We make stamped sheet parts, rubber and plastic mouldings and assembled circuit boards, and want a finished product of our own to sell through hobby shops.
We need a micro FPV racing quadcopter for pilots who fly by live picture in halls and gardens.

1. Volume is 10,000 a year. The ex-works cost is to be at most 30 US dollars without battery, handset and goggles. Work that suits our own lines helps, but the choice is open.
2. It races in the 100 mm class, measured between opposite rotor axes. With propellers on and battery off it must fit a case compartment of 150 x 150 x 80 mm.
3. Ready to fly, it weighs at most 65 g.
4. It uses the battery that our customers already own: one lithium polymer cell, 3.7 V, 550 mAh, about 45 x 25 x 7.5 mm and 15 g, good for 12 A in bursts, with a two-pole plug of 2.0 mm pitch. Pilots change it without tools.
5. Full-throttle thrust is at least 1.8 times the weight. One charge gives at least 4 minutes of mixed flying.
6. The pilot sees straight ahead through ordinary 5.8 GHz goggles, with at most 25 mW transmitted. Control is by a 2.4 GHz handset, and the motors stop on disarming or loss of signal.
7. A landing blow of 12 N upward under any one rotor leaves nothing bent. A 10 N knock on the front of the camera doesn't loosen it.
8. A pilot can replace a motor or a propeller without soldering.
9. It is set up from a computer by micro USB cable. On USB power alone the motors must be unable to run.
10. It flies in dry air from 0 to 40 °C.

---

**What 65 g and one cell allow**

At the mass limit, 1.8 times the weight is 117 g of thrust, or 29 g a rotor. The cell gives 12 A at best. Video, radio and processor take about 0.6 A of that, which leaves some 2.8 A for each motor.

The rotors sit on a square, two in front and two behind. A cross with one rotor dead ahead would sweep the same area, but its front motor would stand before the lens. With 100 mm across the diagonal, neighbouring axes are 70.7 mm apart. A 70 mm propeller would leave 0.7 mm between discs, so I take 65 mm, which leaves 5.6 mm at the tip corners.

Thrust is coefficient x air density x n² x D⁴. With an estimated coefficient of 0.114, 21,500 rpm gives 0.114 x 1.2 x 358² x 0.065⁴ = 0.31 N, or 32 g. Ideal power for that thrust is about 2 W. At half that efficiency the shaft needs 3.9 W, or 1.75 mN·m.

Brushless motors would last longer, but each needs a three-phase driver, and the cost target rules that out. A brushed coreless 8520 needs one transistor and a diode. It runs free at 46,000 rpm and stalls at 4.5 mN·m on 3.7 V. On a cell pulled down to 3.3 V, that line gives about 1.9 mN·m at 21,500 rpm, just enough, for 2.6 A. If the thrust test bears out that guess at the efficiency, direct drive works, with no gears to buy or break. The motor's own bronze bushes carry the propeller.

**An arm that survives a landing**

The frame is a flat main plate with four arms and a smaller top plate, 12 mm apart on nylon posts. The arms narrow to 7.2 mm and end in rings 14.5 mm across. The worst section I can work simply is across the post hole, 31.3 mm in from the motor axis. There, about 10.2 mm of arm less the 2.7 mm hole leaves 7.5 mm. In 1 mm sheet, 12 N gives 6 x 12 x 31.3 / 7.5 = 300 MPa.

6061-T6 yields at about 275 MPa and would stay bent. 7075-T6 holds about 500 MPa. At 0.8 mm the stress would be 470 MPa, so the sheet stays at 1 mm. Carbon laminate would save about 3 g, but each outline and window has to be routed. The mass target doesn't need those grams and the cost target does need the quicker process, so both plates are blanked and pierced in compound dies, then anodised black. In return the die wants lands no thinner than the sheet; the rings keep 1.55 mm.

**Holding motors, and landing on them**

A clamp with screws at each motor would add parts and mass. One NBR grommet does the job instead: it snaps into the ring, grips the can and forms a foot. Its bore is 8.1 mm for an 8.5 mm can, which squeezes the wall in the ring by 12%. The end cap stops on a ledge 12.5 mm above the floor, and the leads turn up through a channel on the arm's side. A key in the ring fixes that direction. The grommet is compression moulded, with a split plate for its groove.

Each foot is a hollow leg 12 mm across, because the battery lies under the belly, on the lower screw heads. Feet that ended just under the motors would stop 5.6 mm short of the pouch's underside, and level landings would come down on the pouch. With 12 N under every rotor, an arm held at its post and only 7.2 mm wide all along bends by 12 x 31.3³ / (3 x 71,000 x 0.6) = 2.9 mm. A leg of 44 mm² in rubber of 4 MPa shortens by 12 x 11 / (44 x 4) = 0.8 mm. That makes 9.3 mm in all, so the feet reach 11 mm lower.

The propellers are PA6, injection moulded in two hands; the two diagonals turn opposite ways, so their torques balance. A screw won't go into a 1 mm shaft, so the hub is a press fit: 3 mm of bore at 0.97 mm, never wider than 0.98. For warm, relaxed nylon I take a modulus of 300 MPa. Then 0.02 mm of interference gives about 4 MPa, and 0.25 x 4 x π x 1² x 3 / 2 = 4.7 mN·m. That is well above running torque but only level with stall. The bore is gauged after conditioning, because nylon grows as it takes up water.

**Twelve millimetres for everything else**

The flight controller, 34.5 x 20 mm, sits on 3 mm foam between the posts. The receiver hangs under the top plate and the transmitter lies on it, both on foam tape. Between the controller's plugs and the receiver's, 3.1 mm remains for wires. We assemble both our boards ourselves; receiver, camera and antenna are bought complete.

The camera's holder is exactly as tall as the posts. Its board is taller, so its corners enter slots in the top plate's fork and stand against the arch of the front window. The holder is also glued to the main plate. Even the whole 10 N on some 16 mm² of glued rim is under 1 MPa in shear.

The antenna stands upright at the tail, clear of the frame, and passes the blades by 3.3 mm. A folding one would pack lower, but the compartment is high enough without a hinge. A small tie holds its cable to the top plate, so a knock ends there and not at the solder.

The battery goes under the belly in a rubber band, hooked over a tab on each side. The roof would protect it better, but transmitter and antenna are there. The parked power plug tucks under the same band.

**Wires, assembly and repair**

Each motor's pair is twisted, wrapped once round its arm and plugged into the controller. Battery leads are soldered to the controller and pass round the tail. A 15 A fuse guards against shorts. USB feeds only processor, gyro, transistor gates and receiver, so the motor supply is dead without the battery. Disarming or losing the radio link drops all four motor gates.

Grommets go in first, then posts, motors, pad and controller, and then plug and band. Receiver, transmitter and antenna are fitted to the top plate separately. The camera goes on the nose, and the wires are long enough to be plugged with the top plate held 15 mm up. Four screws close it, and the propellers go on last, with a pin through each grommet's open foot backing the end cap. For a new motor, the pilot removes the top screws, unplugs the pair, unwinds it from the arm and lifts the motor out.

**Against the brief**

1. Cost: not costed; all parts and work are to be priced against the 30 dollars before release. Brushed motors, blanked plates and our own mouldings and boards serve it.
2. Size: met. 100 mm between axes; 136 x 136 x 78 mm overall with the battery off.
3. Mass: met by estimate, 43 g plus the 15 g battery, or 58 g.
4. Battery: it fits and changes by hand, and the 11 A estimated at full throttle is within its 12 A, but so narrowly that it must be measured, and full throttle capped if it draws more. The plug is a weak spot: its catalogue rating is 2 A, and the battery comes with it, so this stays open. Overheated, it can burn a hand or set the cell alight, so the controller holds the throttle's running average, not its short bursts, to what the plug stands over whole flights at 40 °C. That limit is to be measured before release. It may tame long hard flying, but must leave the 6.3 A mean of mixed flying. If the plug can't stand that, the client has to say whether pilots may be asked for batteries with a stronger one.
5. Thrust: 128 g is 2.2 times the weight, to be tested. Flight time: 80% of the charge at a mean 6.3 A gives 0.44 / 6.3 x 60 = 4.2 minutes, to be tested.
6. Picture and control: the lens looks out between the front motors, though blades will cross the upper part of a wide picture. If they hide the course with the nose down, the camera's place or lens must change. The transmitter's circuit is to be proven and its power measured on a sample, and both motor stops are to be tested.
7. Knocks: the arm's nominal 300 MPa is inside 500, but the hole's edge sees more. That peak is to be worked out and the landing blow tested, and the arm widened at the post if it stays bent. The camera's glue is to be tested too.
8. Repair: met without soldering, as long as spare motors are sold with their plug fitted. Pressing on a propeller does need the backing pin, which isn't among the parts yet and must be supplied.
9. USB: met by the supply layout.
10. Temperature: the propeller's grip at 40 °C is to be tested, and its bore narrowed if it slips. How hot motors and transmitter get there isn't shown and is to be measured. At 0 °C the cell sags more and gives less charge, so thrust and flight time need a cold test as well.

One hazard remains. In a landing the battery stretches its band, which the sum for the feet leaves out, and a harder blow bends the arms further, so the pouch may still strike the floor. A crushed pouch can catch fire, so before release level drops are to be tested with the battery on. For longer feet, under 2 mm of height is still free in the case.

design.py (build123d, millimetres) builds the pieces and their assembly, and ends with product, the parts list, where each made piece names the folder of its shop programs. Its other words: bodies: what moves as one, the first standing still; joins: how the copies of a body hold; joints: a tree, each at 0 in the pose drawn; cables: drawn only; order: each copy with the way it comes from, and how far; show: about six seconds of the product at work; in_place: wound, tied or threaded where it sits; yearly: how many are made in a year; spec: the ratings, loads, sizes and flows of such a product; drives: what moves each axis; tools: tool points with their payload; balances: it walks, flies, swims or balances; tolerances: datums, sizes and fits that matter, by piece. Part 1 of 2:

FILE: design.py
"""100 mm brushed micro FPV racing quadcopter. The nose points to -x, the craft's right side to +y."""
import math

from build123d import *


# ---- Layout
WHEELBASE = 100
ARM = WHEELBASE / 2
PLATE_T = 1
LEG_L = 11  # the battery hangs 5.6 below the top of the grommets' legs, and arms and rubber give in a level landing
PLATE_Z = LEG_L + 4  # underside of the main plate above the floor
POST_PITCH = 26.5
POST_L = 12
DECK_Z = PLATE_Z + PLATE_T
TOP_Z = DECK_Z + POST_L
ROOF_Z = TOP_Z + PLATE_T
# Rotors: name, bearing of the arm, turning sense from above (+1 anticlockwise), clocking of the motor, angle of the propeller
ROTORS = [("rear right", 45, -1, 102, 3), ("front right", 135, 1, 18, 0), ("front left", 225, -1, -49, 0), ("rear left", 315, 1, 9, 0)]

# ---- Both plates
CORNER_R, TIP_R = 1, 0.5  # inside and outside corners
SCREW_HOLE = 2.7

# ---- Main plate
RING_D = 14.5
RING_HOLE = 11.4
KEY_W, KEY_AT = 3.4, 4.5  # keyway that turns each grommet's lead channel toward its arm
WAIST_W, WAIST_AT = 7.2, 31
NOSE_X = 22.5
CROTCH = (18, 10.6)  # where nose and tail meet the arms
FLANK_Y = 14.3
TAB_W, TAB_Y, TAB_DIP = 6.4, 14.8, 0.7
NOTCH_W, NOTCH_Y = 2, 11.7
WINDOW_IN, WINDOW_TIP, WINDOW_OUT = (10.6, 4.5), (16.3, 8.8), 20
SLOT_IN, SLOT_OUT = (5.6, 6.4), (9.2, 9.9)

# ---- Top plate
EAR_D = 6.5
TOP_WAIST_Y, TOP_SHOULDER_Y = 11.3, 14
FORK_ROOT_X, FORK_TIP_X, FORK_MOUTH_W, FORK_R = -13.5, -20.2, 14, 40
FORK_W, FORK_FLARE_X = 11.4, -19  # the tines lie on the camera holder's shoulders
CAMERA_SLOT = (1.4, 15.2)  # across both tines, for the upper corners of the thickest camera board
TAIL_X, TAIL_D, TAIL_ROOT = 23.6, 3.8, (16, 12)
SPINE_W = 7  # under the transmitter
BAY_X, BAY_Y, BAY_WAIST_Y = 10.3, 9.6, 8.6
HATCH_X, HATCH_Y, HATCH_TIP_X = 12.5, 8, 17.6
HATCH_SHOULDER_X = 14.8
TIE_X, TIE_SLOT, TIE_WEB = 20.2, (2.7, 1.1), 1.6  # a slot each side of the antenna's cable

# ---- Motor grommet
GROMMET_BORE = 8.1  # the 8.5 motor can squeezes the wall in the ring by 12%
GROMMET_TOP = DECK_Z + 2.8
GROMMET_LIP = 0.5
GROMMET_COLLAR_D = 14  # the upper flange, which is worked through the ring
FOOT_R, CROWN_R, MOUTH_R = 6, 5, 4.7
DOME_R, FOOT_EDGE = 4.2, 0.4
MOUTH_H = LEG_L + 0.9
LEDGE_D = 7.7  # the rim of the motor's end cap stops on this ledge
CHANNEL_W, CHANNEL_AT = 1.8, 4.4

# ---- Coreless motor 8520, from its end cap (z = 0) up
MOTOR_Z = LEG_L + 1.5
MOTOR_D, MOTOR_L = 8.5, 20
SHAFT_D, SHAFT_OUT = 1, 5
CAP_FLANGE, CAP_H = 0.4, 1.6
VENT_D, VENT_AT, VENT_ANGLE = 0.7, 1.7, 58
STAKE_L, STAKE_W, STAKE_H = 1.2, 0.7, 1.2
LEAD_AT = 2.4
CAN_WALL, COLLAR_L = 0.4, 1.4
NOSE_D, NOSE_H = 3, 0.3
THRUST_Z = 1
MAGNET_D, MAGNET_BORE, MAGNET_Z, MAGNET_L = 6.5, 2.6, 5, 12.6
BUSH_D, BUSH_L, BUSH_PLAY = 2, 2, 0.04
COIL_D, COIL_BORE, COIL_L = 7.4, 6.8, 14.8
DISC_Z, DISC_T = 3.7, 0.8
COMMUTATOR_D, COMMUTATOR_BORE, COMMUTATOR_L, SEGMENTS = 1.8, 1.4, 1.8, 5
BRUSH_T, BRUSH_W, BRUSH_Z, TERMINAL_D = 0.1, 0.8, 2.3, 0.7
WASHER_T, END_FLOAT = 0.2, 0.1

# ---- Propeller, from the underside of its hub (z = 0) up
HUB_D, HUB_H, HUB_EDGE = 4.4, 5, 0.3
HUB_BORE, HUB_DEPTH, HUB_VENT, HUB_LEAD_IN = 1.01, 4, 0.6, 0.3  # guides the plain 1 mm shaft, off a stepped core pin ground to 0.005
GRIP_D, GRIP_L, GRIP_LEAD_IN = 0.97, 3, 0.1  # the bore's far end is a press fit on the shaft
GRIP_LIMITS = [-0.05, 0.01]  # gauged on conditioned nylon; the core pin is ground down at try-out until no bore is wider
DRAFT = 1
BLADE_Z = 2.5
BLADE_EDGE = 0.45
CAMBER = 0.04  # of the chord
# Blade stations: radius, chord seen from above, blade angle (38 mm pitch outboard), thickness
BLADE = [(0.8, 3.9, 22, 1.3), (4, 5.1, 25, 1.3), (8, 6.4, 26, 1.2), (12, 7.3, 24, 1.1), (16, 7.6, 21, 1.05), (20, 7.5, 17, 1),
         (24, 6.9, 14, 0.95), (27.5, 5.9, 12.5, 0.9), (30.2, 4.8, 11.5, 0.85), (31.8, 4, 11, 0.8), (32.5, 3.3, 10.5, 0.8)]
CUFF = [(1.2, 3.2, 22, 1.7), (5.3, 3.4, 25, 1.6)]  # the thickened blade root
CUFF_EDGE = 1.35
PROP_Z = MOTOR_Z + MOTOR_L + SHAFT_OUT - HUB_DEPTH

# ---- Posts and screws, M2.5
THREAD_D, THREAD_PITCH = 2.5, 0.45
POST_AF = 5
SCREW_L = 6  # two diameters into the nylon post
HEAD_D, HEAD_H = 5, 2.1
CROSS_L, CROSS_W, CROSS_DEPTH = 3.2, 0.7, 1.4

# ---- Flight controller and its pad
FC_FRONT, FC_REAR, FC_W, FC_T, FC_CHAMFER = -14, 20.5, 20, 1, 2.2
FC_PAD = (18, 9, 3)
FC_Z = DECK_Z + FC_PAD[2]
USB_X = 2.3
INDUCTOR_AT = (12.6, 0.2)
POWER_HOLE, SIGNAL_HOLE = 1.3, 0.6  # a lead's fixed end is soldered into a plated hole while the board lies loose
BATTERY_PADS = [(16.9, -1.6), (16.9, 1.6)]  # plus, minus
RADIO_PADS = [(9.6, 8.4), (11.2, 8.4), (11.2, 6.8), (9.6, 6.8)]  # 5 V, ground, SBUS, telemetry
MOTOR_SOCKETS = [(16, 7.1, 180), (-7.6, 7.1, 180), (-7.6, -7.1, 0), (16, -7.1, 0)]  # x, y and turn, in the order of the rotors
VIDEO_SOCKET = (10.1, -6.9, 180)

# ---- Molex Pico-EZmate plugs and sockets, 1.2 mm pitch: the plug is pressed straight down, and its wires leave toward -y
WAY_PITCH, MOTOR_WAYS, VIDEO_WAYS, RADIO_WAYS = 1.2, 2, 3, 4
SOCKET_FRONT, SOCKET_BACK, SOCKET_H, SOCKET_MARGIN = -2.5, 2, 1.4, 1.8
SOCKET_WALL, SOCKET_FLOOR, SOCKET_KEY = 0.5, 0.2, 0.6
MATED_H, MATED_GRIP, MATED_LEAD_IN = 1.55, 0.02, 0.2
CRIMP_Z, CRIMP_DEPTH = 0.85, 1.5

# ---- Receiver, hung under the top plate
TAPE = (16, SPINE_W, 1)
RX_L, RX_W, RX_T = 18, 11, 0.8
RX_Z = TOP_Z - TAPE[2] - RX_T
RX_SOCKET_AT = (-5.3, 3)
AERIAL_D, AERIAL_SLEEVE_D, AERIAL_SLEEVE_L, AERIAL_BEND = 0.7, 1.8, 8, 2.2
AERIAL_ROOT_X, AERIAL_TIP = -5.1, (23, -8.8, LEG_L + 11.5)  # 30.7 of wire stand free of the board

# ---- Video transmitter, its sleeve and antenna
TX_FRONT, TX_REAR, TX_W, TX_T = -13, 14, 10, 0.8
SLEEVE_WALL, SLEEVE_ROOM = 0.15, 3.2
SLEEVE_FRONT, SLEEVE_REAR, SLEEVE_END_W = -14.5, 16.2, 8
SLEEVE_Z = ROOF_Z + TAPE[2]
TX_Z = SLEEVE_Z + SLEEVE_WALL
TX_CAMERA_PADS = [(-6.6, 2.6), (-6.6, 0), (-6.6, -2.6)]  # 5 V, ground, video
TX_SUPPLY_PADS = [(12.8, -2.1), (12.8, -3.7)]  # 5 V, ground
COAX_D, COAX_BEND, COAX_START = 1.4, 4.2, 10
CORE_LAND, BRAID_LAND = (COAX_START + 0.1, 1), (COAX_START + 2.1, 2.2)  # x and diameter
COAX_STEP = (15.8, 18.3)  # between these the cable steps down from the board to the top plate's tail
ANTENNA_KNEE, ANTENNA_LEAN, STEM_L = 25.5, 5, 23
TUBE_D, TUBE_L, TUBE_WALL, WHIP_D, WHIP_L = 4.4, 12.5, 0.3, 0.8, 13
SKIN, SKIN_MOUTH_D, SKIN_BELOW, SKIN_ABOVE, SKIN_TAPER = 0.25, 2.8, 3, 8, 2.5
COAX_Z, KNEE_Z = TX_Z + TX_T + COAX_D / 2, ROOF_Z + COAX_D / 2
TIE_W, TIE_T, TIE_HEAD = 1.8, 0.8, (3.2, 3.4, 2.6)

# ---- Camera, along x from the front of its board (x = 0)
CAMERA_X = -17.8
CAMERA_Z = DECK_Z + POST_L / 2
CAMERA_BOARD = (1.2, 13.8, 13.8)  # its lower corners stand against the arch of the front window
HOLDER_L, HOLDER_R = 2.8, 0.4
CHAMBER_L = 1.6
MOUNT_D, MOUNT_L, MOUNT_RIBS = 8, 2.2, 28
MOUNT_X = -HOLDER_L - MOUNT_L
LENS_THREAD, LENS_PITCH, LENS_BACK_X = 7, 0.35, -2  # M7 x 0.35 board lens mount
LENS_NECK_D, LENS_NECK_X, LENS_RIM_D, LENS_RIM_X, LENS_FRONT_X = 6.4, -6.8, 9.4, -7.8, -10.2
GLASS_D, LENS_BORE, GLASS_PLAY = 6, 4, 0.04
CAMERA_SCREW_AT, CAMERA_SCREW_D, CAMERA_SCREW_PITCH, CAMERA_HEAD = (5, 4.2), 1.2, 0.25, (2, 0.8)
CAMERA_SOCKET_Z = 3.2

# ---- Battery plug (Molex 51006, 2.0 mm pitch), band and leads
PLUG_AT, PLUG_ANGLE = (-10.6, -12.8), 31
SHROUD = (5.7, 8, 3.8)
PLUG_L, PLUG_BACK = 11, (4.6, 2.7)
PLUG_WALL, PLUG_PITCH, PLUG_NOTCH = 0.5, 2, (1.4, 4.8)
BAND_D, BAND_BEND = 1.2, 1
POWER_WIRE, MOTOR_WIRE, SIGNAL_WIRE = 1.8, 0.7, 0.8
LEAD_Z, RISER_AT, FOOT_BEND = MOTOR_Z - 0.75, 4.85, 1.6  # a motor's leads lie still under its cap, and turn more tightly there than the three diameters or so kept elsewhere
ARCH_Z, ARCH_BEND = LEG_L + 7.6, 2.4

UP = (Align.CENTER, Align.CENTER, Align.MIN)
AHEAD = (Align.MIN, Align.CENTER, Align.CENTER)
POSTS = [(sx * POST_PITCH / 2, sy * POST_PITCH / 2) for sx, sy in ((1, 1), (-1, 1), (-1, -1), (1, -1))]


def polar(r, degrees):
    return (r * math.cos(math.radians(degrees)), r * math.sin(math.radians(degrees)))


def on_arm(along, across, bearing=45):
    """A point so far out along an arm, and so far to the clockwise side of it."""
    return Vector(along, -across).rotate(Axis.Z, bearing)


def corners_near(sketch, points):
    return [sketch.vertices().sort_by_distance((*p, 0))[0] for p in points]


def mirrored(point):
    return [(sx * point[0], sy * point[1]) for sx in (1, -1) for sy in (1, -1)]


# ---------------------------------------------------------------- Frame
def make_main_plate():
    waist, ring = WAIST_W / 2, RING_D / 2
    flare = ((ARM - WAIST_AT) ** 2 + waist**2 - ring**2) / (2 * (ring - waist))  # the arm runs tangent into its ring
    along, across = ARM - ring * (ARM - WAIST_AT) / (flare + ring), ring * (waist + flare) / (flare + ring)
    outward, notch_x = on_arm(1, 0), TAB_W / 2 + NOTCH_W
    with BuildPart() as plate:
        with BuildSketch() as outline:
            with BuildLine():
                TangentArc((NOSE_X, 0), CROTCH, tangent=(0, 1))
                TangentArc(on_arm(WAIST_AT, waist), CROTCH, tangent=-outward)
                for side in (1, -1):
                    TangentArc(on_arm(WAIST_AT, side * waist), on_arm(along, side * across), tangent=outward)
                ThreePointArc(on_arm(along, across), on_arm(ARM + ring, 0), on_arm(along, -across))
                TangentArc(on_arm(WAIST_AT, -waist), (notch_x, FLANK_Y), tangent=-outward)
                Line((notch_x, FLANK_Y), (notch_x, NOTCH_Y + NOTCH_W / 2))
                TangentArc((notch_x, NOTCH_Y + NOTCH_W / 2), (TAB_W / 2, NOTCH_Y + NOTCH_W / 2), tangent=(0, -1))
                Line((TAB_W / 2, NOTCH_Y + NOTCH_W / 2), (TAB_W / 2, TAB_Y))
                TangentArc((0, TAB_Y - TAB_DIP), (TAB_W / 2, TAB_Y), tangent=(1, 0))
                mirror(about=Plane.YZ)
                mirror(about=Plane.XZ)
            make_face()
            fillet(corners_near(outline, mirrored(CROTCH)), CORNER_R)
            fillet(corners_near(outline, mirrored((TAB_W / 2, TAB_Y)) + mirrored((notch_x, FLANK_Y))), TIP_R)
        extrude(amount=PLATE_T)
        with BuildSketch() as windows:  # front and rear windows, side slots
            with BuildLine():
                (x0, y0), (x1, y1) = WINDOW_IN, WINDOW_TIP
                Polyline((x1, y1), (x0, y0), (x0, -y0), (x1, -y1))
                ThreePointArc((x1, -y1), (WINDOW_OUT, 0), (x1, y1))
            make_face()
            Polygon((-SLOT_IN[0], SLOT_IN[1]), SLOT_IN, SLOT_OUT, (-SLOT_OUT[0], SLOT_OUT[1]), align=None)
            fillet(windows.vertices(), CORNER_R)
            add(windows.sketch_local.rotate(Axis.Z, 180))
        extrude(amount=PLATE_T, mode=Mode.SUBTRACT)
        with BuildSketch():  # grommet seats
            with PolarLocations(ARM, len(ROTORS), 45):
                Circle(RING_HOLE / 2)
            with PolarLocations(ARM - KEY_AT, len(ROTORS), 45):
                Circle(KEY_W / 2)
        extrude(amount=PLATE_T, mode=Mode.SUBTRACT)
        with Locations(*POSTS):
            Hole(SCREW_HOLE / 2)
    return plate.part


def make_top_plate():
    ear, slot_x = POST_PITCH / 2, CAMERA_X + CAMERA_BOARD[0] / 2
    with BuildPart() as plate:
        with BuildSketch() as outline:
            with BuildLine():
                Polyline((FORK_ROOT_X, 0), (FORK_ROOT_X, FORK_W / 2), (FORK_FLARE_X, FORK_W / 2), (FORK_TIP_X, FORK_MOUTH_W / 2))
                RadiusArc((FORK_TIP_X, FORK_MOUTH_W / 2), (-ear, TOP_SHOULDER_Y), FORK_R)
                ThreePointArc((-ear, TOP_SHOULDER_Y), (0, TOP_WAIST_Y), (ear, TOP_SHOULDER_Y))
                Polyline((ear, TOP_SHOULDER_Y), TAIL_ROOT, (TAIL_X + TAIL_D / 4, 0))
                mirror(about=Plane.XZ)
            make_face()
            with Locations(*POSTS):
                Circle(EAR_D / 2)
            with Locations((TAIL_X, 0)):
                Circle(TAIL_D / 2)
            with Locations((slot_x, 0)):
                SlotOverall(CAMERA_SLOT[1], CAMERA_SLOT[0], rotation=90, mode=Mode.SUBTRACT)
            necks = [(ear - EAR_D / 2, ear), (-ear + EAR_D / 2, ear), (-ear - EAR_D / 2, ear - 1), (ear + EAR_D / 2, ear - 1), (TAIL_X, TAIL_D / 2), (FORK_ROOT_X, FORK_W / 2)]
            tips = [(FORK_TIP_X, FORK_MOUTH_W / 2), *[(x, FORK_W / 2) for x in (FORK_FLARE_X, slot_x - CAMERA_SLOT[0] / 2, slot_x + CAMERA_SLOT[0] / 2)]]
            for corners, radius in ((necks, CORNER_R), (tips, TIP_R)):
                fillet(corners_near(outline, [(x, side * y) for x, y in corners for side in (1, -1)]), radius)
        extrude(amount=PLATE_T)
        with BuildSketch() as windows:  # a bay each side of the spine, and the hatch for the transmitter's leads
            with BuildLine():
                Polyline((-BAY_X, BAY_Y), (-BAY_X, SPINE_W / 2), (BAY_X, SPINE_W / 2), (BAY_X, BAY_Y))
                ThreePointArc((BAY_X, BAY_Y), (0, BAY_WAIST_Y), (-BAY_X, BAY_Y))
            make_face()
            mirror(about=Plane.XZ)
            Polygon((HATCH_X, HATCH_Y), (HATCH_X, -HATCH_Y), (HATCH_SHOULDER_X, -HATCH_Y), (HATCH_TIP_X, 0), (HATCH_SHOULDER_X, HATCH_Y), align=None)
            fillet(windows.vertices(), CORNER_R)
        extrude(amount=PLATE_T, mode=Mode.SUBTRACT)
        with BuildSketch():  # slots for the antenna's tie
            with Locations((TIE_X, 0)), GridLocations(0, TIE_WEB + TIE_SLOT[1], 1, 2):
                SlotOverall(*TIE_SLOT)
        extrude(amount=PLATE_T, mode=Mode.SUBTRACT)
        with Locations(*POSTS):
            Hole(SCREW_HOLE / 2)
    return plate.part


def make_grommet():
    """Foot and motor mount in one. The lead channel and the key look toward -x."""
    bore, rim, collar = GROMMET_BORE / 2, RING_D / 2, GROMMET_COLLAR_D / 2
    with BuildPart() as grommet:
        with BuildSketch(Plane.XZ) as profile:
            with BuildLine():
                Polyline((bore, GROMMET_TOP - GROMMET_LIP), (bore, MOTOR_Z), (LEDGE_D / 2, MOTOR_Z), (LEDGE_D / 2, MOUTH_H), (MOUTH_R, LEG_L),
                         (MOUTH_R, 0), (FOOT_R, 0), (FOOT_R, LEG_L), (rim, PLATE_Z - GROMMET_LIP))
                Polyline((rim, PLATE_Z - GROMMET_LIP), (rim, PLATE_Z), (RING_HOLE / 2, PLATE_Z), (RING_HOLE / 2, DECK_Z), (collar, DECK_Z), (collar, DECK_Z + GROMMET_LIP))
                RadiusArc((collar, DECK_Z + GROMMET_LIP), (CROWN_R, GROMMET_TOP), -DOME_R)
                Polyline((CROWN_R, GROMMET_TOP), (bore + GROMMET_LIP / 2, GROMMET_TOP), (bore, GROMMET_TOP - GROMMET_LIP))
            make_face()
            fillet([v for v in profile.vertices() if abs(v.Y) < 1e-6], FOOT_EDGE)
        revolve(axis=Axis.Z)
        with BuildSketch(Plane.XY.offset(PLATE_Z)):  # key
            with Locations((-KEY_AT, 0)):
                Circle(KEY_W / 2)
            Circle(MOUTH_R, mode=Mode.SUBTRACT)
        extrude(amount=PLATE_T)
        with BuildSketch(Plane.XY.offset(LEG_L)):  # lead channel
            SlotCenterPoint((0, 0), (CHANNEL_AT, 0), CHANNEL_W)
            split(bisect_by=Plane.YZ, keep=Keep.BOTTOM)
        extrude(amount=GROMMET_TOP - LEG_L, mode=Mode.SUBTRACT)
    return grommet.part


def make_post():
    with BuildPart() as post:
        with BuildSketch():
            RegularPolygon(POST_AF / 2, 6, major_radius=False)
            Circle(THREAD_D / 2, mode=Mode.SUBTRACT)
        extrude(amount=POST_L)
    return post.part


def make_screw():
    """ISO 7045 pan head with a cross recess."""
    with BuildPart() as screw:
        with BuildSketch(Plane.XZ):
            with BuildLine():
                Polyline((0, HEAD_H), (0, -SCREW_L), (THREAD_D / 2 - 0.3, -SCREW_L), (THREAD_D / 2, 0.3 - SCREW_L), (THREAD_D / 2, 0), (HEAD_D / 2, 0), (HEAD_D / 2, HEAD_H / 2))
                TangentArc((0, HEAD_H), (HEAD_D / 2, HEAD_H / 2), tangent=(1, 0))
            make_face()
        revolve(axis=Axis.Z)
        for plane in (Plane.XZ, Plane.YZ):
            with BuildSketch(plane):
                Polygon((-CROSS_W, HEAD_H - CROSS_DEPTH), (CROSS_W, HEAD_H - CROSS_DEPTH), (CROSS_L / 2 + 0.3, HEAD_H), (-CROSS_L / 2 - 0.3, HEAD_H), align=None)
            extrude(amount=CROSS_W / 2, both=True, mode=Mode.SUBTRACT)
    return screw.part


def make_pad(length, width, thickness):
    """Foam, adhesive on both faces."""
    with BuildPart() as pad:
        with BuildSketch():
            RectangleRounded(length, width, CORNER_R)
        extrude(amount=thickness)
    return pad.part


def make_controller_pad():
    return make_pad(*FC_PAD)


def make_module_tape():
    return make_pad(*TAPE)


# ---------------------------------------------------------------- Propellers
def camber_line(chord, angle, hand, place):
    """Across and up, at a place from -1 (trailing edge) to 1 (leading edge)."""
    across = place * chord / 2
    return hand * across, BLADE_Z + across * math.tan(math.radians(angle)) + CAMBER * chord * (0.5 - place**2)


def blade_section(radius, chord, angle, thickness, hand, edge=BLADE_EDGE):
    places = (-1, -0.7, -0.35, 0, 0.35, 0.7, 1)
    with BuildSketch(Plane.YZ.offset(radius)) as section:
        with BuildLine():
            faces = []
            for side in (1, -1):
                points = []
                for place in places:
                    y, z = camber_line(chord, angle, hand, place)
                    points.append((y, z + side * (edge + (thickness - edge) * (1 - place**4) * (1 + 0.15 * place)) / 2))
                faces.append(Spline(*points))
            for end in (0, 1):
                Line(faces[0] @ end, faces[1] @ end)
        make_face()
    return section.sketch


def make_propeller(hand):
    """Two blades, 65 x 38. hand: +1 lifts when it turns anticlockwise seen from above."""
    blade_sections = [blade_section(*station, hand) for station in BLADE]
    cuff_sections = [blade_section(*station, hand, CUFF_EDGE) for station in CUFF]
    with BuildPart() as blade:
        loft(blade_sections)
        loft(cuff_sections)
    lean = math.tan(math.radians(DRAFT))
    with BuildPart() as propeller:
        with BuildSketch(Plane.XZ) as hub:
            Polygon((0, 0), (HUB_D / 2 - lean * BLADE_Z, 0), (HUB_D / 2, BLADE_Z), (HUB_D / 2 - lean * (HUB_H - BLADE_Z), HUB_H), (0, HUB_H), align=None)
            fillet([v for v in hub.vertices() if v.X > 0 and abs(v.Y - BLADE_Z) > 1], HUB_EDGE)
        revolve(axis=Axis.Z)
        with PolarLocations(0, 2):
            add(blade.part)
        with BuildSketch(Plane.XZ):  # lead-in, guide, grip, the shoulder for the shaft's end, and the vent
            guide, grip, grip_z = HUB_BORE / 2, GRIP_D / 2, HUB_DEPTH - GRIP_L
            Polygon((0, 0), (guide + HUB_LEAD_IN, 0), (guide, HUB_LEAD_IN), (guide, grip_z - GRIP_LEAD_IN), (grip, grip_z), (grip, HUB_DEPTH),
                    (HUB_VENT / 2, HUB_DEPTH), (HUB_VENT / 2, HUB_H), (0, HUB_H), align=None)
        revolve(axis=Axis.Z, mode=Mode.SUBTRACT)
    return propeller.part


def make_propeller_cw():
    return make_propeller(-1)


def make_propeller_ccw():
    return make_propeller(1)


# ---------------------------------------------------------------- Motor, bought complete
def ring(outer, bore, z, length):
    with BuildPart() as tube:
        with BuildSketch(Plane.XY.offset(z)):
            Circle(outer / 2)
            Circle(bore / 2, mode=Mode.SUBTRACT)
        extrude(amount=length)
    return tube.part


def make_motor_can():
    outer, inner, roof = MOTOR_D / 2, MOTOR_D / 2 - CAN_WALL, MOTOR_L - CAN_WALL
    with BuildPart() as can:
        with BuildSketch(Plane.XZ) as profile:
            Polygon((inner, CAP_FLANGE), (outer, CAP_FLANGE), (outer, MOTOR_L), (NOSE_D / 2, MOTOR_L), (NOSE_D / 2, MOTOR_L - COLLAR_L),
                    (NOSE_D / 2 + CAN_WALL, MOTOR_L - COLLAR_L), (NOSE_D / 2 + CAN_WALL, roof), (inner, roof), align=None)
            fillet([v for v in profile.vertices() if v.X > inner + 0.1 and v.Y > roof], 1.5 * CAN_WALL)
        revolve(axis=Axis.Z)
    return can.part


def make_motor_cap(hand):
    with BuildPart() as cap:
        Cylinder(MOTOR_D / 2, CAP_FLANGE, align=UP)
        Cylinder(MOTOR_D / 2 - CAN_WALL, CAP_H, align=UP)
        with Locations((0, 0, THRUST_Z)):  # the shaft's end bears on this floor
            Cylinder(COMMUTATOR_D / 2, CAP_H, align=UP, mode=Mode.SUBTRACT)
        with PolarLocations(LEAD_AT, 2):
            Hole(TERMINAL_D / 2)
        with PolarLocations(VENT_AT, 2, hand * VENT_ANGLE):
            Hole(VENT_D / 2)
        with PolarLocations(MOTOR_D / 2, 4, hand * VENT_ANGLE):
            Box(2 * STAKE_L, STAKE_W, STAKE_H, align=UP, mode=Mode.SUBTRACT)
    return cap.part


def make_motor_brush():
    """A terminal through the end cap, and the precious-metal leaf that lies on the commutator."""
    with BuildPart() as brush:
        with Locations((LEAD_AT, 0, CAP_FLANGE / 2)):
            Cylinder(TERMINAL_D / 2, BRUSH_Z + BRUSH_W - CAP_FLANGE / 2, align=UP)
        touch = COMMUTATOR_D / 2 + BRUSH_T / 2
        with Locations(Pos(LEAD_AT, 0, BRUSH_Z) * Rot(0, 0, 180 - math.degrees(math.asin(touch / LEAD_AT)))):
            Box(LEAD_AT + 0.4, BRUSH_T, BRUSH_W, align=(Align.MIN, Align.CENTER, Align.MIN))
    return brush.part


def make_motor_sleeve():
    with BuildPart() as sleeve:
        with Locations((0, 0, MAGNET_Z)):
            Cylinder(MAGNET_BORE / 2, MAGNET_L, align=UP)
        with Locations((0, 0, MAGNET_Z + MAGNET_L)):
            Cylinder(NOSE_D / 2, MOTOR_L + NOSE_H - MAGNET_Z - MAGNET_L, align=UP)
        Hole(BUSH_D / 2, MOTOR_L + NOSE_H)
    return sleeve.part


def make_motor_magnet():
    return ring(MAGNET_D, MAGNET_BORE, MAGNET_Z, MAGNET_L)


def make_motor_bush():
    return ring(BUSH_D, SHAFT_D + BUSH_PLAY, 0, BUSH_L)


def make_motor_washer():
    return ring(BUSH_D, SHAFT_D, DISC_Z + DISC_T, WASHER_T)


def make_motor_winding():
    return ring(COIL_D, COIL_BORE, DISC_Z, COIL_L)


def make_motor_disc():
    with BuildPart() as disc:
        with Locations((0, 0, DISC_Z)):
            Cylinder(COIL_BORE / 2, DISC_T, align=UP)
        with Locations((0, 0, DISC_Z - COMMUTATOR_L)):
            Cylinder(COMMUTATOR_BORE / 2, COMMUTATOR_L, align=UP)
        Hole(SHAFT_D / 2)
    return disc.part


def make_motor_commutator():
    """Five bars, each with a riser out to the winding."""
    with BuildPart() as commutator:
        with Locations((0, 0, DISC_Z - COMMUTATOR_L)):
            Cylinder(COMMUTATOR_D / 2, COMMUTATOR_L, align=UP)
        with Locations((0, 0, DISC_Z - BRUSH_T)), PolarLocations(0, SEGMENTS):
            Box(COIL_D / 2 - 0.1, 0.5, BRUSH_T, align=(Align.MIN, Align.CENTER, Align.MIN))
        with Locations((0, 0, DISC_Z - COMMUTATOR_L)), PolarLocations(0, SEGMENTS, 180 / SEGMENTS):
            Box(COMMUTATOR_D, 0.08, COMMUTATOR_L, align=(Align.MIN, Align.CENTER, Align.MIN), mode=Mode.SUBTRACT)
        Hole(COMMUTATOR_BORE / 2)
    return commutator.part


def make_motor_shaft():
    with BuildPart() as shaft:
        with Locations((0, 0, THRUST_Z)):
            Cylinder(SHAFT_D / 2, MOTOR_L + SHAFT_OUT - THRUST_Z, align=UP)
        chamfer(shaft.edges().filter_by(GeomType.CIRCLE), 0.1)
    return shaft.part


# ---------------------------------------------------------------- Boards
def make_flight_controller():
    with BuildPart() as board:
        with BuildSketch() as outline:
            with Locations(((FC_FRONT + FC_REAR) / 2, 0)):
                Rectangle(FC_REAR - FC_FRONT, FC_W)
            chamfer(outline.vertices().group_by(Axis.X)[-1], FC_CHAMFER)
            fillet(outline.vertices().group_by(Axis.X)[0], CORNER_R)
        extrude(amount=FC_T)
        for pads, hole in ((BATTERY_PADS, POWER_HOLE), (RADIO_PADS, SIGNAL_HOLE)):
            with Locations(*pads):
                Hole(hole / 2)
    return board.part


def make_video_transmitter():
    with BuildPart() as board:
        with BuildSketch():
            with Locations(((TX_FRONT + TX_REAR) / 2, 0)):
                RectangleRounded(TX_REAR - TX_FRONT, TX_W, CORNER_R)
        extrude(amount=TX_T)
        with Locations(*TX_CAMERA_PADS, *TX_SUPPLY_PADS):
            Hole(SIGNAL_HOLE / 2)
    return board.part


def make_transmitter_sleeve():
    """Clear heat-shrink tube as shrunk: tight on the board's edges, drawn in at both ends."""
    stations = [(SLEEVE_FRONT, SLEEVE_END_W, 0.5), (TX_FRONT, TX_W, 0), (TX_REAR, TX_W, 0), (SLEEVE_REAR, SLEEVE_END_W, 0.3)]
    with BuildPart() as sleeve:
        for wall, mode in ((SLEEVE_WALL, Mode.ADD), (0, Mode.SUBTRACT)):
            for x, width, drawn_in in stations:
                with BuildSketch(Plane.YZ.offset(x)) as section:
                    with Locations((0, SLEEVE_WALL + SLEEVE_ROOM / 2 + drawn_in / 2)):
                        Rectangle(width + 2 * wall, SLEEVE_ROOM - drawn_in + 2 * wall)
                    fillet(section.vertices().group_by(Axis.Y)[-1], 0.8 + wall)
                    fillet(section.vertices().group_by(Axis.Y)[0], 0.05 + wall)
            loft(ruled=True, mode=mode)
    return sleeve.part


def make_receiver_board():
    with BuildPart() as board:
        with BuildSketch():
            RectangleRounded(RX_L, RX_W, CORNER_R / 2)
        extrude(amount=RX_T)
    return board.part


def make_receiver_chips():
    with BuildPart() as chips:  # radio, processor, crystal, regulator, bind button
        for x, y, length, width, height in ((0, -3, 4, 4, 0.9), (1.5, 2.3, 5, 5, 0.9), (4.5, -3.5, 3.2, 2.5, 0.7), (6.8, -0.5, 2.9, 1.6, 1.1), (6.8, 3.5, 3, 2.5, 1.4)):
            with Locations((x, y, -height)):
                Box(length, width, height, align=UP)
    return chips.part


def make_receiver_aerial():
    """A quarter wave at 2.44 GHz along the open left side, its end in black sleeving."""
    x, y, z = AERIAL_TIP[0], AERIAL_TIP[1], AERIAL_TIP[2] - RX_Z
    with BuildPart() as aerial:
        with BuildLine() as way:
            FilletPolyline((AERIAL_ROOT_X, 1.5 - RX_W / 2, -AERIAL_D / 2), (AERIAL_ROOT_X, y, -AERIAL_D / 2), (x - AERIAL_SLEEVE_L - 1, y, z), (x, y, z), radius=AERIAL_BEND)
        with BuildSketch(Plane(way.line @ 0, z_dir=way.line % 0)):
            Circle(AERIAL_D / 2)
        sweep()
        with Locations((x - AERIAL_SLEEVE_L / 2, y, z)):
            Cylinder(AERIAL_SLEEVE_D / 2, AERIAL_SLEEVE_L, rotation=(0, 90, 0))
    return aerial.part


# ---------------------------------------------------------------- Plugs and sockets; the board's face is z = 0
def plug_outline(ways, more=0):
    """The corner at way 1 is cut off as a key."""
    half, front, back = (ways * WAY_PITCH + SOCKET_MARGIN + more) / 2 - SOCKET_WALL, SOCKET_FRONT + SOCKET_WALL, SOCKET_BACK - SOCKET_WALL
    with BuildSketch(Plane.XY.offset(SOCKET_FLOOR)) as outline:
        Polygon((-half, front), (half, front), (half, back), (SOCKET_KEY - half, back), (-half, back - SOCKET_KEY), align=None)
    return outline.sketch


def make_socket(ways):
    pocket = plug_outline(ways)
    with BuildPart() as socket:
        with Locations((0, (SOCKET_FRONT + SOCKET_BACK) / 2)):
            Box(ways * WAY_PITCH + SOCKET_MARGIN, SOCKET_BACK - SOCKET_FRONT, SOCKET_H, align=UP)
        extrude(pocket, SOCKET_H, mode=Mode.SUBTRACT)
        with Locations((0, SOCKET_FRONT, SOCKET_FLOOR)):  # gate for the wires
            Box(ways * WAY_PITCH, 2 * SOCKET_WALL, SOCKET_H, align=UP, mode=Mode.SUBTRACT)
    return socket.part


def make_lead_plug(ways):
    outline = plug_outline(ways, MATED_GRIP)
    with BuildPart() as plug:
        extrude(outline, MATED_H - SOCKET_FLOOR)
        chamfer(plug.faces().sort_by(Axis.Z)[0].edges(), MATED_LEAD_IN)
        with BuildSketch(Plane.XZ.offset(-SOCKET_FRONT - SOCKET_WALL)):
            with Locations((0, CRIMP_Z)), GridLocations(WAY_PITCH, 0, ways, 1):
                Circle(SIGNAL_WIRE / 2)
        extrude(amount=-CRIMP_DEPTH, mode=Mode.SUBTRACT)
    return plug.part


# ---------------------------------------------------------------- Video antenna: a 5.8 GHz sleeve dipole; z runs along its whip
ANTENNA_PLACE = Pos(ANTENNA_KNEE, 0, KNEE_Z) * Rot(0, ANTENNA_LEAN, 0)


def make_antenna_stem():
    foot = [Vector(x - ANTENNA_KNEE, 0, z - KNEE_Z).rotate(Axis.Y, -ANTENNA_LEAN) for x, z in ((COAX_START, COAX_Z), (COAX_STEP[0], COAX_Z), (COAX_STEP[1], KNEE_Z))]
    with BuildPart() as stem:
        with BuildLine() as way:
            FilletPolyline(*foot, (0, 0, 0), (0, 0, STEM_L + TUBE_L), radius=COAX_BEND)
        with BuildSketch(Plane(way.line @ 0, z_dir=way.line % 0)):
            Circle(COAX_D / 2)
        sweep()
    return stem.part


def make_antenna_dipole():
    with BuildPart() as dipole:
        with Locations((0, 0, STEM_L)):
            Cylinder(TUBE_D / 2, TUBE_L, align=UP)
            Cylinder(TUBE_D / 2 - TUBE_WALL, TUBE_L - 1, align=UP, mode=Mode.SUBTRACT)
            Cylinder(COAX_D / 2, TUBE_L, align=UP, mode=Mode.SUBTRACT)
    return dipole.part


def make_antenna_whip():
    with BuildPart() as whip:
        with Locations((0, 0, STEM_L + TUBE_L)):
            Cylinder(WHIP_D / 2, WHIP_L, align=UP)
    return whip.part


def make_antenna_skin():
    """Clear shrink tube, drawn in to an open mouth at each end; the whip's tip stands out of it."""
    top, mouth = STEM_L + TUBE_L, SKIN_MOUTH_D / 2
    inside = [(mouth, STEM_L - SKIN_BELOW), (mouth, STEM_L - SKIN_TAPER / 2), (TUBE_D / 2, STEM_L), (TUBE_D / 2, top), (mouth, top + SKIN_TAPER), (mouth, top + SKIN_ABOVE)]
    with BuildPart() as skin:
        with BuildSketch(Plane.XZ):
            Polygon(*[(r + SKIN, z) for r, z in inside], *inside[::-1], align=None)
        revolve(axis=Axis.Z)
    return skin.part


def make_antenna_tie():
    """As drawn tight, with the top plate's underside at z = 0: over the cable, down through both slots, its head below."""
    r = TIE_WEB / 2
    with BuildPart() as tie:
        with Locations((0, r + TIE_T / 2, 0)):
            Box(*TIE_HEAD, align=(Align.CENTER, Align.CENTER, Align.MAX))
        fillet(tie.edges().filter_by(Axis.Z), TIE_T)
        with BuildSketch(Plane.YZ):
            for grow, mode in ((TIE_T, Mode.ADD), (0, Mode.SUBTRACT)):
                with Locations((0, PLATE_T + COAX_D - r)):
                    Circle(r + grow, mode=mode)
                    Rectangle(2 * (r + grow), PLATE_T + COAX_D - r + grow, align=(Align.CENTER, Align.MAX), mode=mode)
        extrude(amount=TIE_W / 2, both=True)
    return tie.part


# ---------------------------------------------------------------- Camera, bought complete; it looks toward -x
CAMERA_SCREWS = [(side * CAMERA_SCREW_AT[0], CAMERA_SCREW_AT[1]) for side in (1, -1)]


def make_camera_board():
    with BuildPart() as board:
        Box(*CAMERA_BOARD, align=AHEAD)
        with BuildSketch(Plane.YZ):
            with Locations(*CAMERA_SCREWS):
                Circle(CAMERA_SCREW_D / 2)
        extrude(amount=CAMERA_BOARD[0], mode=Mode.SUBTRACT)
    return board.part


def make_camera_chips():
    with BuildPart() as chips:
        with Locations((-1, 0, 0)):  # image sensor
            Box(1, 5.5, 5.5, align=AHEAD)
        for y, z, height, width, length in ((-2.5, 0, 1.1, 2.9, 1.6), (2.5, -0.5, 0.7, 3.2, 2.5), *((y, -4.8, 0.8, 0.8, 1.6) for y in (-4.5, -2, 0.5, 3, 5))):
            with Locations((CAMERA_BOARD[0], y, z)):  # regulator, crystal, capacitors
                Box(height, width, length, align=AHEAD)
    return chips.part


def make_camera_holder():
    with BuildPart() as holder:
        with BuildSketch(Plane.YZ):
            RectangleRounded(CAMERA_BOARD[1], POST_L, HOLDER_R)
        extrude(amount=-HOLDER_L)
        with BuildSketch(Plane.YZ.offset(-HOLDER_L)):  # ribbed lens mount
            Circle(MOUNT_D / 2)
            with PolarLocations(MOUNT_D / 2, MOUNT_RIBS):
                Rectangle(0.3, 0.35, mode=Mode.SUBTRACT)
        extrude(amount=-MOUNT_L)
        with BuildSketch(Plane.YZ):  # the sensor's chamber
            Rectangle(LENS_THREAD + 0.4, LENS_THREAD + 0.4)
        extrude(amount=-CHAMBER_L, mode=Mode.SUBTRACT)
        with BuildSketch(Plane.YZ):
            Circle(LENS_THREAD / 2)
            with Locations(*CAMERA_SCREWS):
                Circle(CAMERA_SCREW_D / 2)
        extrude(amount=MOUNT_X, mode=Mode.SUBTRACT)
    return holder.part


def make_camera_screw():
    with BuildPart() as screw:
        with BuildSketch(Plane.YZ.offset(-HOLDER_L)):
            Circle(CAMERA_HEAD[0] / 2)
        extrude(amount=-CAMERA_HEAD[1])
        with BuildSketch(Plane.YZ.offset(-HOLDER_L)):
            Circle(CAMERA_SCREW_D / 2)
        extrude(amount=HOLDER_L + CAMERA_BOARD[0])
    return screw.part


def make_lens_barrel():
    with BuildPart() as barrel:
        with BuildSketch() as profile:
            Polygon((LENS_BACK_X, LENS_BORE / 2), (LENS_BACK_X, LENS_THREAD / 2), (MOUNT_X, LENS_THREAD / 2), (MOUNT_X, LENS_NECK_D / 2), (LENS_NECK_X, LENS_NECK_D / 2), (LENS_RIM_X, LENS_RIM_D / 2),
                    (LENS_FRONT_X, LENS_RIM_D / 2), (LENS_FRONT_X, GLASS_D / 2 + 0.8), (LENS_FRONT_X + 0.6, GLASS_D / 2), (LENS_RIM_X - 0.6, GLASS_D / 2), (LENS_RIM_X - 0.6, LENS_BORE / 2), align=None)
            fillet(corners_near(profile, [(LENS_FRONT_X, LENS_RIM_D / 2)]), HOLDER_R)
        revolve(axis=Axis.X)
    return barrel.part


def make_lens_glass():
    with BuildPart() as glass:
        for back, rim, crown, d in ((LENS_RIM_X - 0.6, LENS_FRONT_X + 0.8, LENS_FRONT_X + 0.1, GLASS_D), (-5.4, -6, -6.6, LENS_BORE), (-2.6, -3.2, -3.8, LENS_BORE)):
            r = (d - GLASS_PLAY) / 2
            with BuildSketch():
                with BuildLine():
                    Polyline((crown, 0), (back, 0), (back, r), (rim, r))
                    TangentArc((crown, 0), (rim, r), tangent=(0, 1))
                make_face()
            revolve(axis=Axis.X)
    return glass.part


# ---------------------------------------------------------------- Battery plug and band
PLUG_PLACE = Pos(*PLUG_AT, PLATE_Z) * Rot(0, 0, PLUG_ANGLE)
PIN_Z = -PLUG_BACK[1] / 2
HANGING = (Align.MIN, Align.CENTER, Align.MAX)


def make_plug_housing():
    """Its mouth at x = 0, its back on z = 0."""
    with BuildPart() as housing:
        Box(*SHROUD, align=HANGING)
        Box(PLUG_L, *PLUG_BACK, align=HANGING)
        with Locations((0, 0, -PLUG_WALL)):
            Box(SHROUD[0] - PLUG_WALL, SHROUD[1] - 3 * PLUG_WALL, SHROUD[2] - 2 * PLUG_WALL, align=HANGING, mode=Mode.SUBTRACT)
        Box(*PLUG_NOTCH, SHROUD[2], align=HANGING, mode=Mode.SUBTRACT)
        for start, d in ((0, 0.6), (PLUG_L - 2.5, POWER_WIRE)):
            with BuildSketch(Plane.YZ.offset(start)):
                with Locations((PLUG_PITCH / 2, PIN_Z), (-PLUG_PITCH / 2, PIN_Z)):
                    Circle(d / 2)
            extrude(amount=PLUG_L, mode=Mode.SUBTRACT)
    return housing.part


def make_plug_pin():
    with BuildPart() as pin:
        for start, length, d in ((PLUG_NOTCH[0] + 0.4, PLUG_L - 3 - PLUG_NOTCH[0] + 0.1, 0.6), (PLUG_L - 2.5, 2, POWER_WIRE - 0.2)):
            with BuildSketch(Plane.YZ.offset(start)):
                Circle(d / 2)
            extrude(amount=length)
    return pin.part


def make_band():
    """As fitted: over both tabs, down through the notches and across the belly, where it pins the plug and its leads."""
    r = BAND_D / 2
    x, y, over, under = TAB_W / 2 + r, NOTCH_Y + r + 0.15, DECK_Z + r, PLATE_Z - r
    on_plug, on_leads = under - PLUG_BACK[1], under - POWER_WIRE
    with BuildPart() as band:
        with BuildLine() as way:
            FilletPolyline((x, y, under), (x, y, over), (-x, y, over), (-x, y, under), (-3.4, 2.5, under), (-2.8, -5, on_plug), (-3.2, -y, on_plug), (-x, -y, over),
                           (x, -y, over), (x, -y, under - 0.2), (3.5, -8.6, on_leads), (3.3, -4.8, on_leads), (3.2, 0, under), radius=BAND_BEND, close=True)
        for stretch in way.edges():
            with BuildSketch(Plane(stretch @ 0, z_dir=stretch % 0)):
                Circle(r)
            sweep(path=stretch)
    return band.part

# ---------------------------------------------------------------- Assembly
AXES = [polar(ARM, bearing) for _, bearing, *_ in ROTORS]
MOTORS = [Pos(*at, MOTOR_Z) * Rot(0, 0, rotor[3]) for at, rotor in zip(AXES, ROTORS)]
PROPELLERS = [Pos(*at, PROP_Z) * Rot(0, 0, rotor[4]) for at, rotor in zip(AXES, ROTORS)]
BUSH_HEIGHTS = (DISC_Z + DISC_T + WASHER_T + END_FLOAT, MOTOR_L + NOSE_H - BUSH_L)
CAMERA = Pos(CAMERA_X, 0, CAMERA_Z)
FC_TOP = FC_Z + FC_T
*MOTOR_PORTS, VIDEO_PORT = [Pos(x, y, FC_TOP) * Rot(0, 0, turn) for x, y, turn in (*MOTOR_SOCKETS, VIDEO_SOCKET)]
RADIO_PORT = Pos(*RX_SOCKET_AT, RX_Z) * Rot(0, 180, 0)
CAMERA_PORT = CAMERA * Pos(CAMERA_BOARD[0], 0, CAMERA_SOCKET_Z) * Rot(0, 90, 0) * Rot(0, 0, -90)

if __name__ == "__main__":
    grommet, post, screw, tape = make_grommet(), make_post(), make_screw(), make_module_tape()
    can, grey_cap, white_cap, brush, sleeve = make_motor_can(), make_motor_cap(-1), make_motor_cap(1), make_motor_brush(), make_motor_sleeve()
    magnet, bush, washer, winding = make_motor_magnet(), make_motor_bush(), make_motor_washer(), make_motor_winding()
    disc, commutator, shaft = make_motor_disc(), make_motor_commutator(), make_motor_shaft()
    cw, ccw, camera_screw, pin = make_propeller_cw(), make_propeller_ccw(), make_camera_screw(), make_plug_pin()
    motor_socket, motor_plug, video_socket, video_plug = make_socket(MOTOR_WAYS), make_lead_plug(MOTOR_WAYS), make_socket(VIDEO_WAYS), make_lead_plug(VIDEO_WAYS)
    assembly = Compound(children=[
        Pos(0, 0, PLATE_Z) * make_main_plate(),  # Main plate-1
        Pos(0, 0, TOP_Z) * make_top_plate(),  # Top plate-1
        *[Pos(*at) * Rot(0, 0, rotor[1]) * grommet for at, rotor in zip(AXES, ROTORS)],  # Grommet
        *[Pos(*at, DECK_Z) * post for at in POSTS],  # Post
        *[Pos(*at, PLATE_Z) * Rot(180, 0, 0) * screw for at in POSTS],  # Screw
        *[Pos(*at, ROOF_Z) * Rot(0, 0, 30) * screw for at in POSTS],  # Screw
        *[place * can for place in MOTORS],  # Motor can
        *[place * grey_cap for place in MOTORS[0::2]],  # Motor cap CW
        *[place * white_cap for place in MOTORS[1::2]],  # Motor cap CCW
        *[place * Rot(0, 0, turn) * brush for place in MOTORS for turn in (0, 180)],  # Motor brush
        *[place * sleeve for place in MOTORS],  # Motor sleeve
        *[place * magnet for place in MOTORS],  # Motor magnet
        *[place * Pos(0, 0, z) * bush for place in MOTORS for z in BUSH_HEIGHTS],  # Motor bush
        *[place * shaft for place in MOTORS],  # Motor shaft
        *[place * disc for place in MOTORS],  # Motor rotor disc
        *[place * commutator for place in MOTORS],  # Motor commutator
        *[place * winding for place in MOTORS],  # Motor winding
        *[place * washer for place in MOTORS],  # Motor thrust washer
        *[place * cw for place in PROPELLERS[0::2]],  # Propeller CW
        *[place * ccw for place in PROPELLERS[1::2]],  # Propeller CCW
        Pos(0, 0, DECK_Z) * make_controller_pad(),  # Controller pad-1
        Pos(0, 0, FC_Z) * make_flight_controller(),  # Flight controller-1
        *[place * motor_socket for place in MOTOR_PORTS],  # Motor socket
        *[place * motor_plug for place in MOTOR_PORTS],  # Motor plug
        *[place * video_socket for place in (VIDEO_PORT, CAMERA_PORT)],  # Video socket
        *[place * video_plug for place in (VIDEO_PORT, CAMERA_PORT)],  # Video plug
        *[Pos(0, 0, z) * tape for z in (TOP_Z - TAPE[2], ROOF_Z)],  # Module tape
        Pos(0, 0, RX_Z) * make_receiver_board(),  # Receiver board-1
        Pos(0, 0, RX_Z) * make_receiver_chips(),  # Receiver chips-1
        Pos(0, 0, RX_Z) * make_receiver_aerial(),  # Receiver aerial-1
        RADIO_PORT * make_socket(RADIO_WAYS),  # Receiver socket-1
        RADIO_PORT * make_lead_plug(RADIO_WAYS),  # Receiver plug-1
        Pos(0, 0, TX_Z) * make_video_transmitter(),  # Video transmitter-1
        Pos(0, 0, SLEEVE_Z) * make_transmitter_sleeve(),  # Shrink sleeve-1
        ANTENNA_PLACE * make_antenna_stem(),  # Antenna stem-1
        ANTENNA_PLACE * make_antenna_dipole(),  # Antenna tube-1
        ANTENNA_PLACE * make_antenna_whip(),  # Antenna whip-1
        ANTENNA_PLACE * make_antenna_skin(),  # Antenna skin-1
        Pos(TIE_X, 0, TOP_Z) * make_antenna_tie(),  # Antenna tie-1
        CAMERA * make_camera_board(),  # Camera board-1
        CAMERA * make_camera_chips(),  # Camera chips-1
        CAMERA * make_camera_holder(),  # Camera holder-1
        *[CAMERA * Pos(0, y, z) * camera_screw for y, z in CAMERA_SCREWS],  # Camera screw
        CAMERA * make_lens_barrel(),  # Lens barrel-1
        CAMERA * make_lens_glass(),  # Lens glass-1
        PLUG_PLACE * make_plug_housing(),  # Power plug-1
        *[PLUG_PLACE * Pos(0, side * PLUG_PITCH / 2, PIN_Z) * pin for side in (-1, 1)],  # Power plug pin
        Location() * make_band(),  # Battery band-1
    ])


# ---------------------------------------------------------------- Wiring
COLOURS = {"red": "#e0302c", "blue": "#2f78c0", "white": "#eeeeea", "black": "#202020", "yellow": "#e6d020", "green": "#1fae8e"}


def cable(d, colour, points):
    return {"d": d, "finish": COLOURS[colour] + " plastic", "through": [["frame", [round(v, 2) for v in Vector(p)]] for p in points]}


def lifted(run):
    """The wires' runs are written with heights from the top of the grommets' legs."""
    return [(x, y, z + LEG_L) for x, y, z in run]


def into(port, ways, way):
    """The last stretch of a wire: straight through a socket's gate to its crimp in that way of the plug."""
    x = (way - (ways + 1) / 2) * WAY_PITCH
    return [(port * Pos(x, y, CRIMP_Z)).position for y in (SOCKET_FRONT - 0.4, SOCKET_FRONT + SOCKET_WALL, SOCKET_FRONT + SOCKET_WALL + CRIMP_DEPTH)]


def motor_leads(index, turns, wrap):
    """A pair crosses the end cap, rises through the grommet, arches over it, is twisted along its way round the arm, and ends in its plug."""
    bearing, sense = ROTORS[index][1:3]
    half = MOTOR_WIRE / 2 + 0.03
    at = lambda inward, across, z: on_arm(ARM - inward, across, bearing) + Vector(0, 0, z)
    foot = [(RISER_AT - FOOT_BEND + x, LEAD_Z + FOOT_BEND + z) for x, z in (polar(FOOT_BEND, a) for a in (-90, -45, 0))]
    arch = [(RISER_AT + ARCH_BEND + x, ARCH_Z + z) for x, z in (polar(ARCH_BEND, a) for a in (180, 150, 120, 90))]
    plus, minus = (into(MOTOR_PORTS[index], MOTOR_WAYS, way) for way in (1, 2))
    inward = (plus[1] - plus[0]).normalized()
    way = Edge.make_spline([at(arch[-1][0], 0, arch[-1][1]), *map(Vector, lifted(wrap)), (plus[0] + minus[0]) / 2], tangents=[-on_arm(1, 0, bearing), inward], scale=False)
    steps = round(way.length / 1.2)
    terminals = [(MOTORS[index] * Pos(side * LEAD_AT, 0, 0)).position for side in (1, -1)]
    first = 1 if (terminals[0] - terminals[1]).dot(on_arm(0, 1, bearing)) > 0 else -1
    stations, across = [], on_arm(0, first, bearing)
    for k in range(steps + 1):
        heading = way % (k / steps)
        across = (across - heading * across.dot(heading)).normalized()
        stations.append((way @ (k / steps), heading, across))
    twist = 360 * turns + math.degrees(math.atan2(across.cross(plus[0] - minus[0]).dot(inward), across.dot(plus[0] - minus[0])))
    leads = []
    for terminal, side, end, colour in zip(terminals, (1, -1), (plus, minus), ("red", "blue") if sense < 0 else ("white", "black")):
        points = [at(along, first * side * half, z) for along, z in (*foot, (RISER_AT, PLATE_Z), *arch[:-1])]
        points = [terminal, *[terminal + (points[0] - terminal) * share + Vector(0, 0, -sag) for share, sag in ((0.2, 0.35), (0.5, 0.3))], *points]
        points += [centre + across.rotate(Axis((0, 0, 0), heading), twist * k / (steps - 1)) * side * half for k, (centre, heading, across) in enumerate(stations[:-1])]
        leads.append(cable(MOTOR_WIRE, colour, [*points, *end]))
    return leads


PLUG_TAILS = [(PLUG_PLACE * Pos(PLUG_L - 0.5, side * PLUG_PITCH / 2, PIN_Z)).position for side in (-1, 1)]
PLUG_WAY = Vector(*polar(1, PLUG_ANGLE))
FC_UNDER, TX_TOP = FC_Z - POWER_WIRE / 2, TX_Z + TX_T

# The wires' runs between their ends
WRAPS = [  # each motor pair: whole turns of twist, and its run
    (3, [(27, 24.4, 8.8), (26.2, 20.9, 7.1), (25.2, 18, 4), (22.2, 17.9, 2.6), (18.6, 20.6, 2.6), (14.3, 21.6, 4.4), (14.4, 19.2, 6.6), (17.2, 15.6, 8.2), (16.7, 12.2, 9.6)]),
    (3, [(-26.1, 26.1, 8.8), (-24.9, 21.3, 6.5), (-23.7, 16.9, 4.1), (-19.8, 17.3, 2.3), (-13.1, 19.6, 2.9), (-9, 18.6, 4.2), (-8.1, 16, 6.8), (-7.7, 13, 9.3)]),
    (3, [(-27.1, -24.5, 8.4), (-26, -20.7, 6), (-23.9, -17.4, 4), (-19.9, -17, 3), (-14, -18.6, 2.7), (-9.6, -18.4, 4.4), (-8.3, -16, 6.9), (-7.7, -13, 9.3)]),
    (3, [(28.7, -26, 8.6), (29.6, -23.4, 6.1), (28.5, -21.3, 4.3), (25.6, -21.9, 2.4), (20.9, -24.5, 2.8), (17.1, -24.5, 4.6), (16.7, -21.5, 6.6), (17.5, -16.2, 8), (16.7, -12.2, 9.6)]),
]
BATTERY_RUNS = {
    "red": [(2.7, -7, 3), (5.3, -7.6, 3.4), (9.3, -10.1, 2.5), (14, -12.5, 1), (20.8, -12.5, 2.1), (24, -8.3, 4), (23.1, -4.4, 5.6), (20.4, -2.3, 6.7)],
    "black": [(1.8, -5.1, 3), (5.4, -5.7, 2.9), (9.7, -8.2, 2.3), (14.8, -10, 2.4), (20.7, -9.4, 1), (24.9, -5.3, 2.1), (24.5, -0.9, 4.7), (21, 1.5, 6.6)],
}
# The receiver's, transmitter's and camera's leads are long enough to be plugged with the top plate held 15 mm up
RADIO_RUNS = {
    "red": [(10.2, 8.8, 11.5), (13, 9.4, 13.1), (17.5, 9.9, 12.4), (20.8, 11.4, 11.4), (23.6, 10.2, 10.6), (25.7, 4, 8.7), (24.6, -1.9, 10.6), (19, -5.6, 11.7), (8, -7, 12.4), (-3, -7.7, 12.4), (-7, -5.4, 12.6), (-7.4, -2.4, 13.8)],
    "black": [(11.9, 8.4, 10.5), (14, 8.3, 11.8), (18.4, 9.1, 11.3), (22.5, 12.3, 10.1), (25.2, 11.7, 9.7), (26, 4.9, 9.7), (23.4, -0.8, 10.1), (18, -4.2, 11.4), (7, -5.9, 12.2), (-2.6, -6.4, 11.8), (-5.6, -4.5, 12.4), (-6.1, -2.2, 13.7)],
    "yellow": [(11.9, 6.8, 10.6), (14.2, 6.8, 12.1), (18.6, 7.6, 12.4), (21.7, 8.6, 13), (25.3, 7.2, 12.2), (26.4, 2.6, 11.6), (24.4, -2, 12), (19, -3.9, 12.7), (6, -5.2, 13.2), (-0.6, -7.2, 13.4), (-4.4, -4.8, 13.3), (-4.8, -2.2, 13.8)],
    "green": [(10.1, 7, 11.5), (12.8, 7.7, 13.4), (16.6, 9, 13.7), (19.4, 10.5, 13.2), (23, 9.1, 11.8), (25.4, 3.5, 12.6), (24.8, -1, 13.2), (19, -2.7, 13.4), (6, -3.8, 12.9), (-1, -4.4, 12.9), (-3.4, -2.2, 13.6)],
}
VIDEO_RUNS = {  # by way of the plug; the middle way is empty, so that no motor's plug fits there
    ("red", 1): [(13.4, -2, 20.8), (15.6, -1.8, 21.6), (17.6, -0.2, 21.9), (17.6, 3, 21.6), (15.4, 6, 20.2), (13.8, 6.7, 17.5), (11.6, 6.7, 15), (7.6, 5.6, 13.6), (6.8, 2.5, 12.6), (9.7, -0.6, 11.9), (11, -1.9, 10.8)],
    ("black", 3): [(13.5, -3.5, 20.8), (16, -3, 21.6), (18.5, -0.8, 21.5), (18.6, 2.8, 20.6), (16.5, 4.7, 19.1), (14.5, 5.4, 17.1), (11.8, 4.9, 14.6), (7.8, 4.7, 12.3), (5.9, 2.2, 11.6), (7, -0.7, 11.2), (8.5, -2.3, 10.4)],
}
CAMERA_RUNS = {
    ("red", 3): [(-7.6, 2.6, 21), (-11.1, 2.5, 21.8), (-14.5, 3.5, 20.9), (-19.5, 3, 21.5), (-19.8, -1.9, 21.9), (-17.7, -3, 20.7), (-16.3, -2.2, 19.3)],
    ("black", 2): [(-7.6, 0.4, 21.1), (-11, 1.1, 21.7), (-14, 2.3, 20.4), (-18.4, 4.4, 20.1), (-21.7, 1, 21), (-19.3, -2, 20.9), (-16.7, -1.4, 19.6)],
    ("yellow", 1): [(-7.7, -2.4, 21), (-11.2, -1.3, 21.7), (-14.1, 0, 21.5), (-17.1, 1.2, 22.6), (-19.9, -0.9, 23.2), (-19.2, -4.3, 21.9), (-16.3, -4.5, 20.5), (-14.8, -2, 20), (-15.6, 0.4, 19)],
}
CABLES = [
    *[lead for k, (turns, wrap) in enumerate(WRAPS) for lead in motor_leads(k, turns, wrap)],
    *[cable(POWER_WIRE, colour, [tail, tail + PLUG_WAY, *lifted(run), (*pad, FC_UNDER)]) for (colour, run), tail, pad in zip(BATTERY_RUNS.items(), PLUG_TAILS, BATTERY_PADS)],
    *[cable(SIGNAL_WIRE, colour, [(*pad, FC_TOP), *lifted(run), *into(RADIO_PORT, RADIO_WAYS, RADIO_WAYS - k)]) for k, ((colour, run), pad) in enumerate(zip(RADIO_RUNS.items(), RADIO_PADS))],
    *[cable(SIGNAL_WIRE, colour, [(*pad, TX_TOP), *lifted(run), *into(port, VIDEO_WAYS, way)])
      for runs, pads, port in ((VIDEO_RUNS, TX_SUPPLY_PADS, VIDEO_PORT), (CAMERA_RUNS, TX_CAMERA_PADS, CAMERA_PORT)) for ((colour, way), run), pad in zip(runs.items(), pads)],
]

# ---------------------------------------------------------------- Product
MOTOR = "8520 brushed coreless motor, 3.7 V 2.6 A, 46000 rpm free, 1 mm shaft"
FPV_CAMERA = "FPV camera module 600 TVL, 5 V 70 mA, with M7 lens"
RECEIVER = "2.4 GHz micro receiver module, SBUS, 5 V 30 mA"
ANTENNA = "5.8 GHz sleeve dipole antenna on 1.4 mm coaxial cable"
PLUG = "two-pole battery plug, Molex 51006, 2.0 mm pitch"


def bought(name, material, finish, grams, **more):
    return {"bought": name, "material": material, "finish": finish, "grams": grams, **more}


def thread(male, d, pitch, start, end):
    return {"male": male, "d": d, "pitch": pitch, "from": list(start), "to": list(end)}


def hand_of(k):
    return f"{'CW' if ROTORS[k][2] < 0 else 'CCW'}-{k // 2 + 1}"


def turning(k):
    return [f"Motor {part}-{k + 1}" for part in ("shaft", "rotor disc", "commutator", "winding", "thrust washer")]
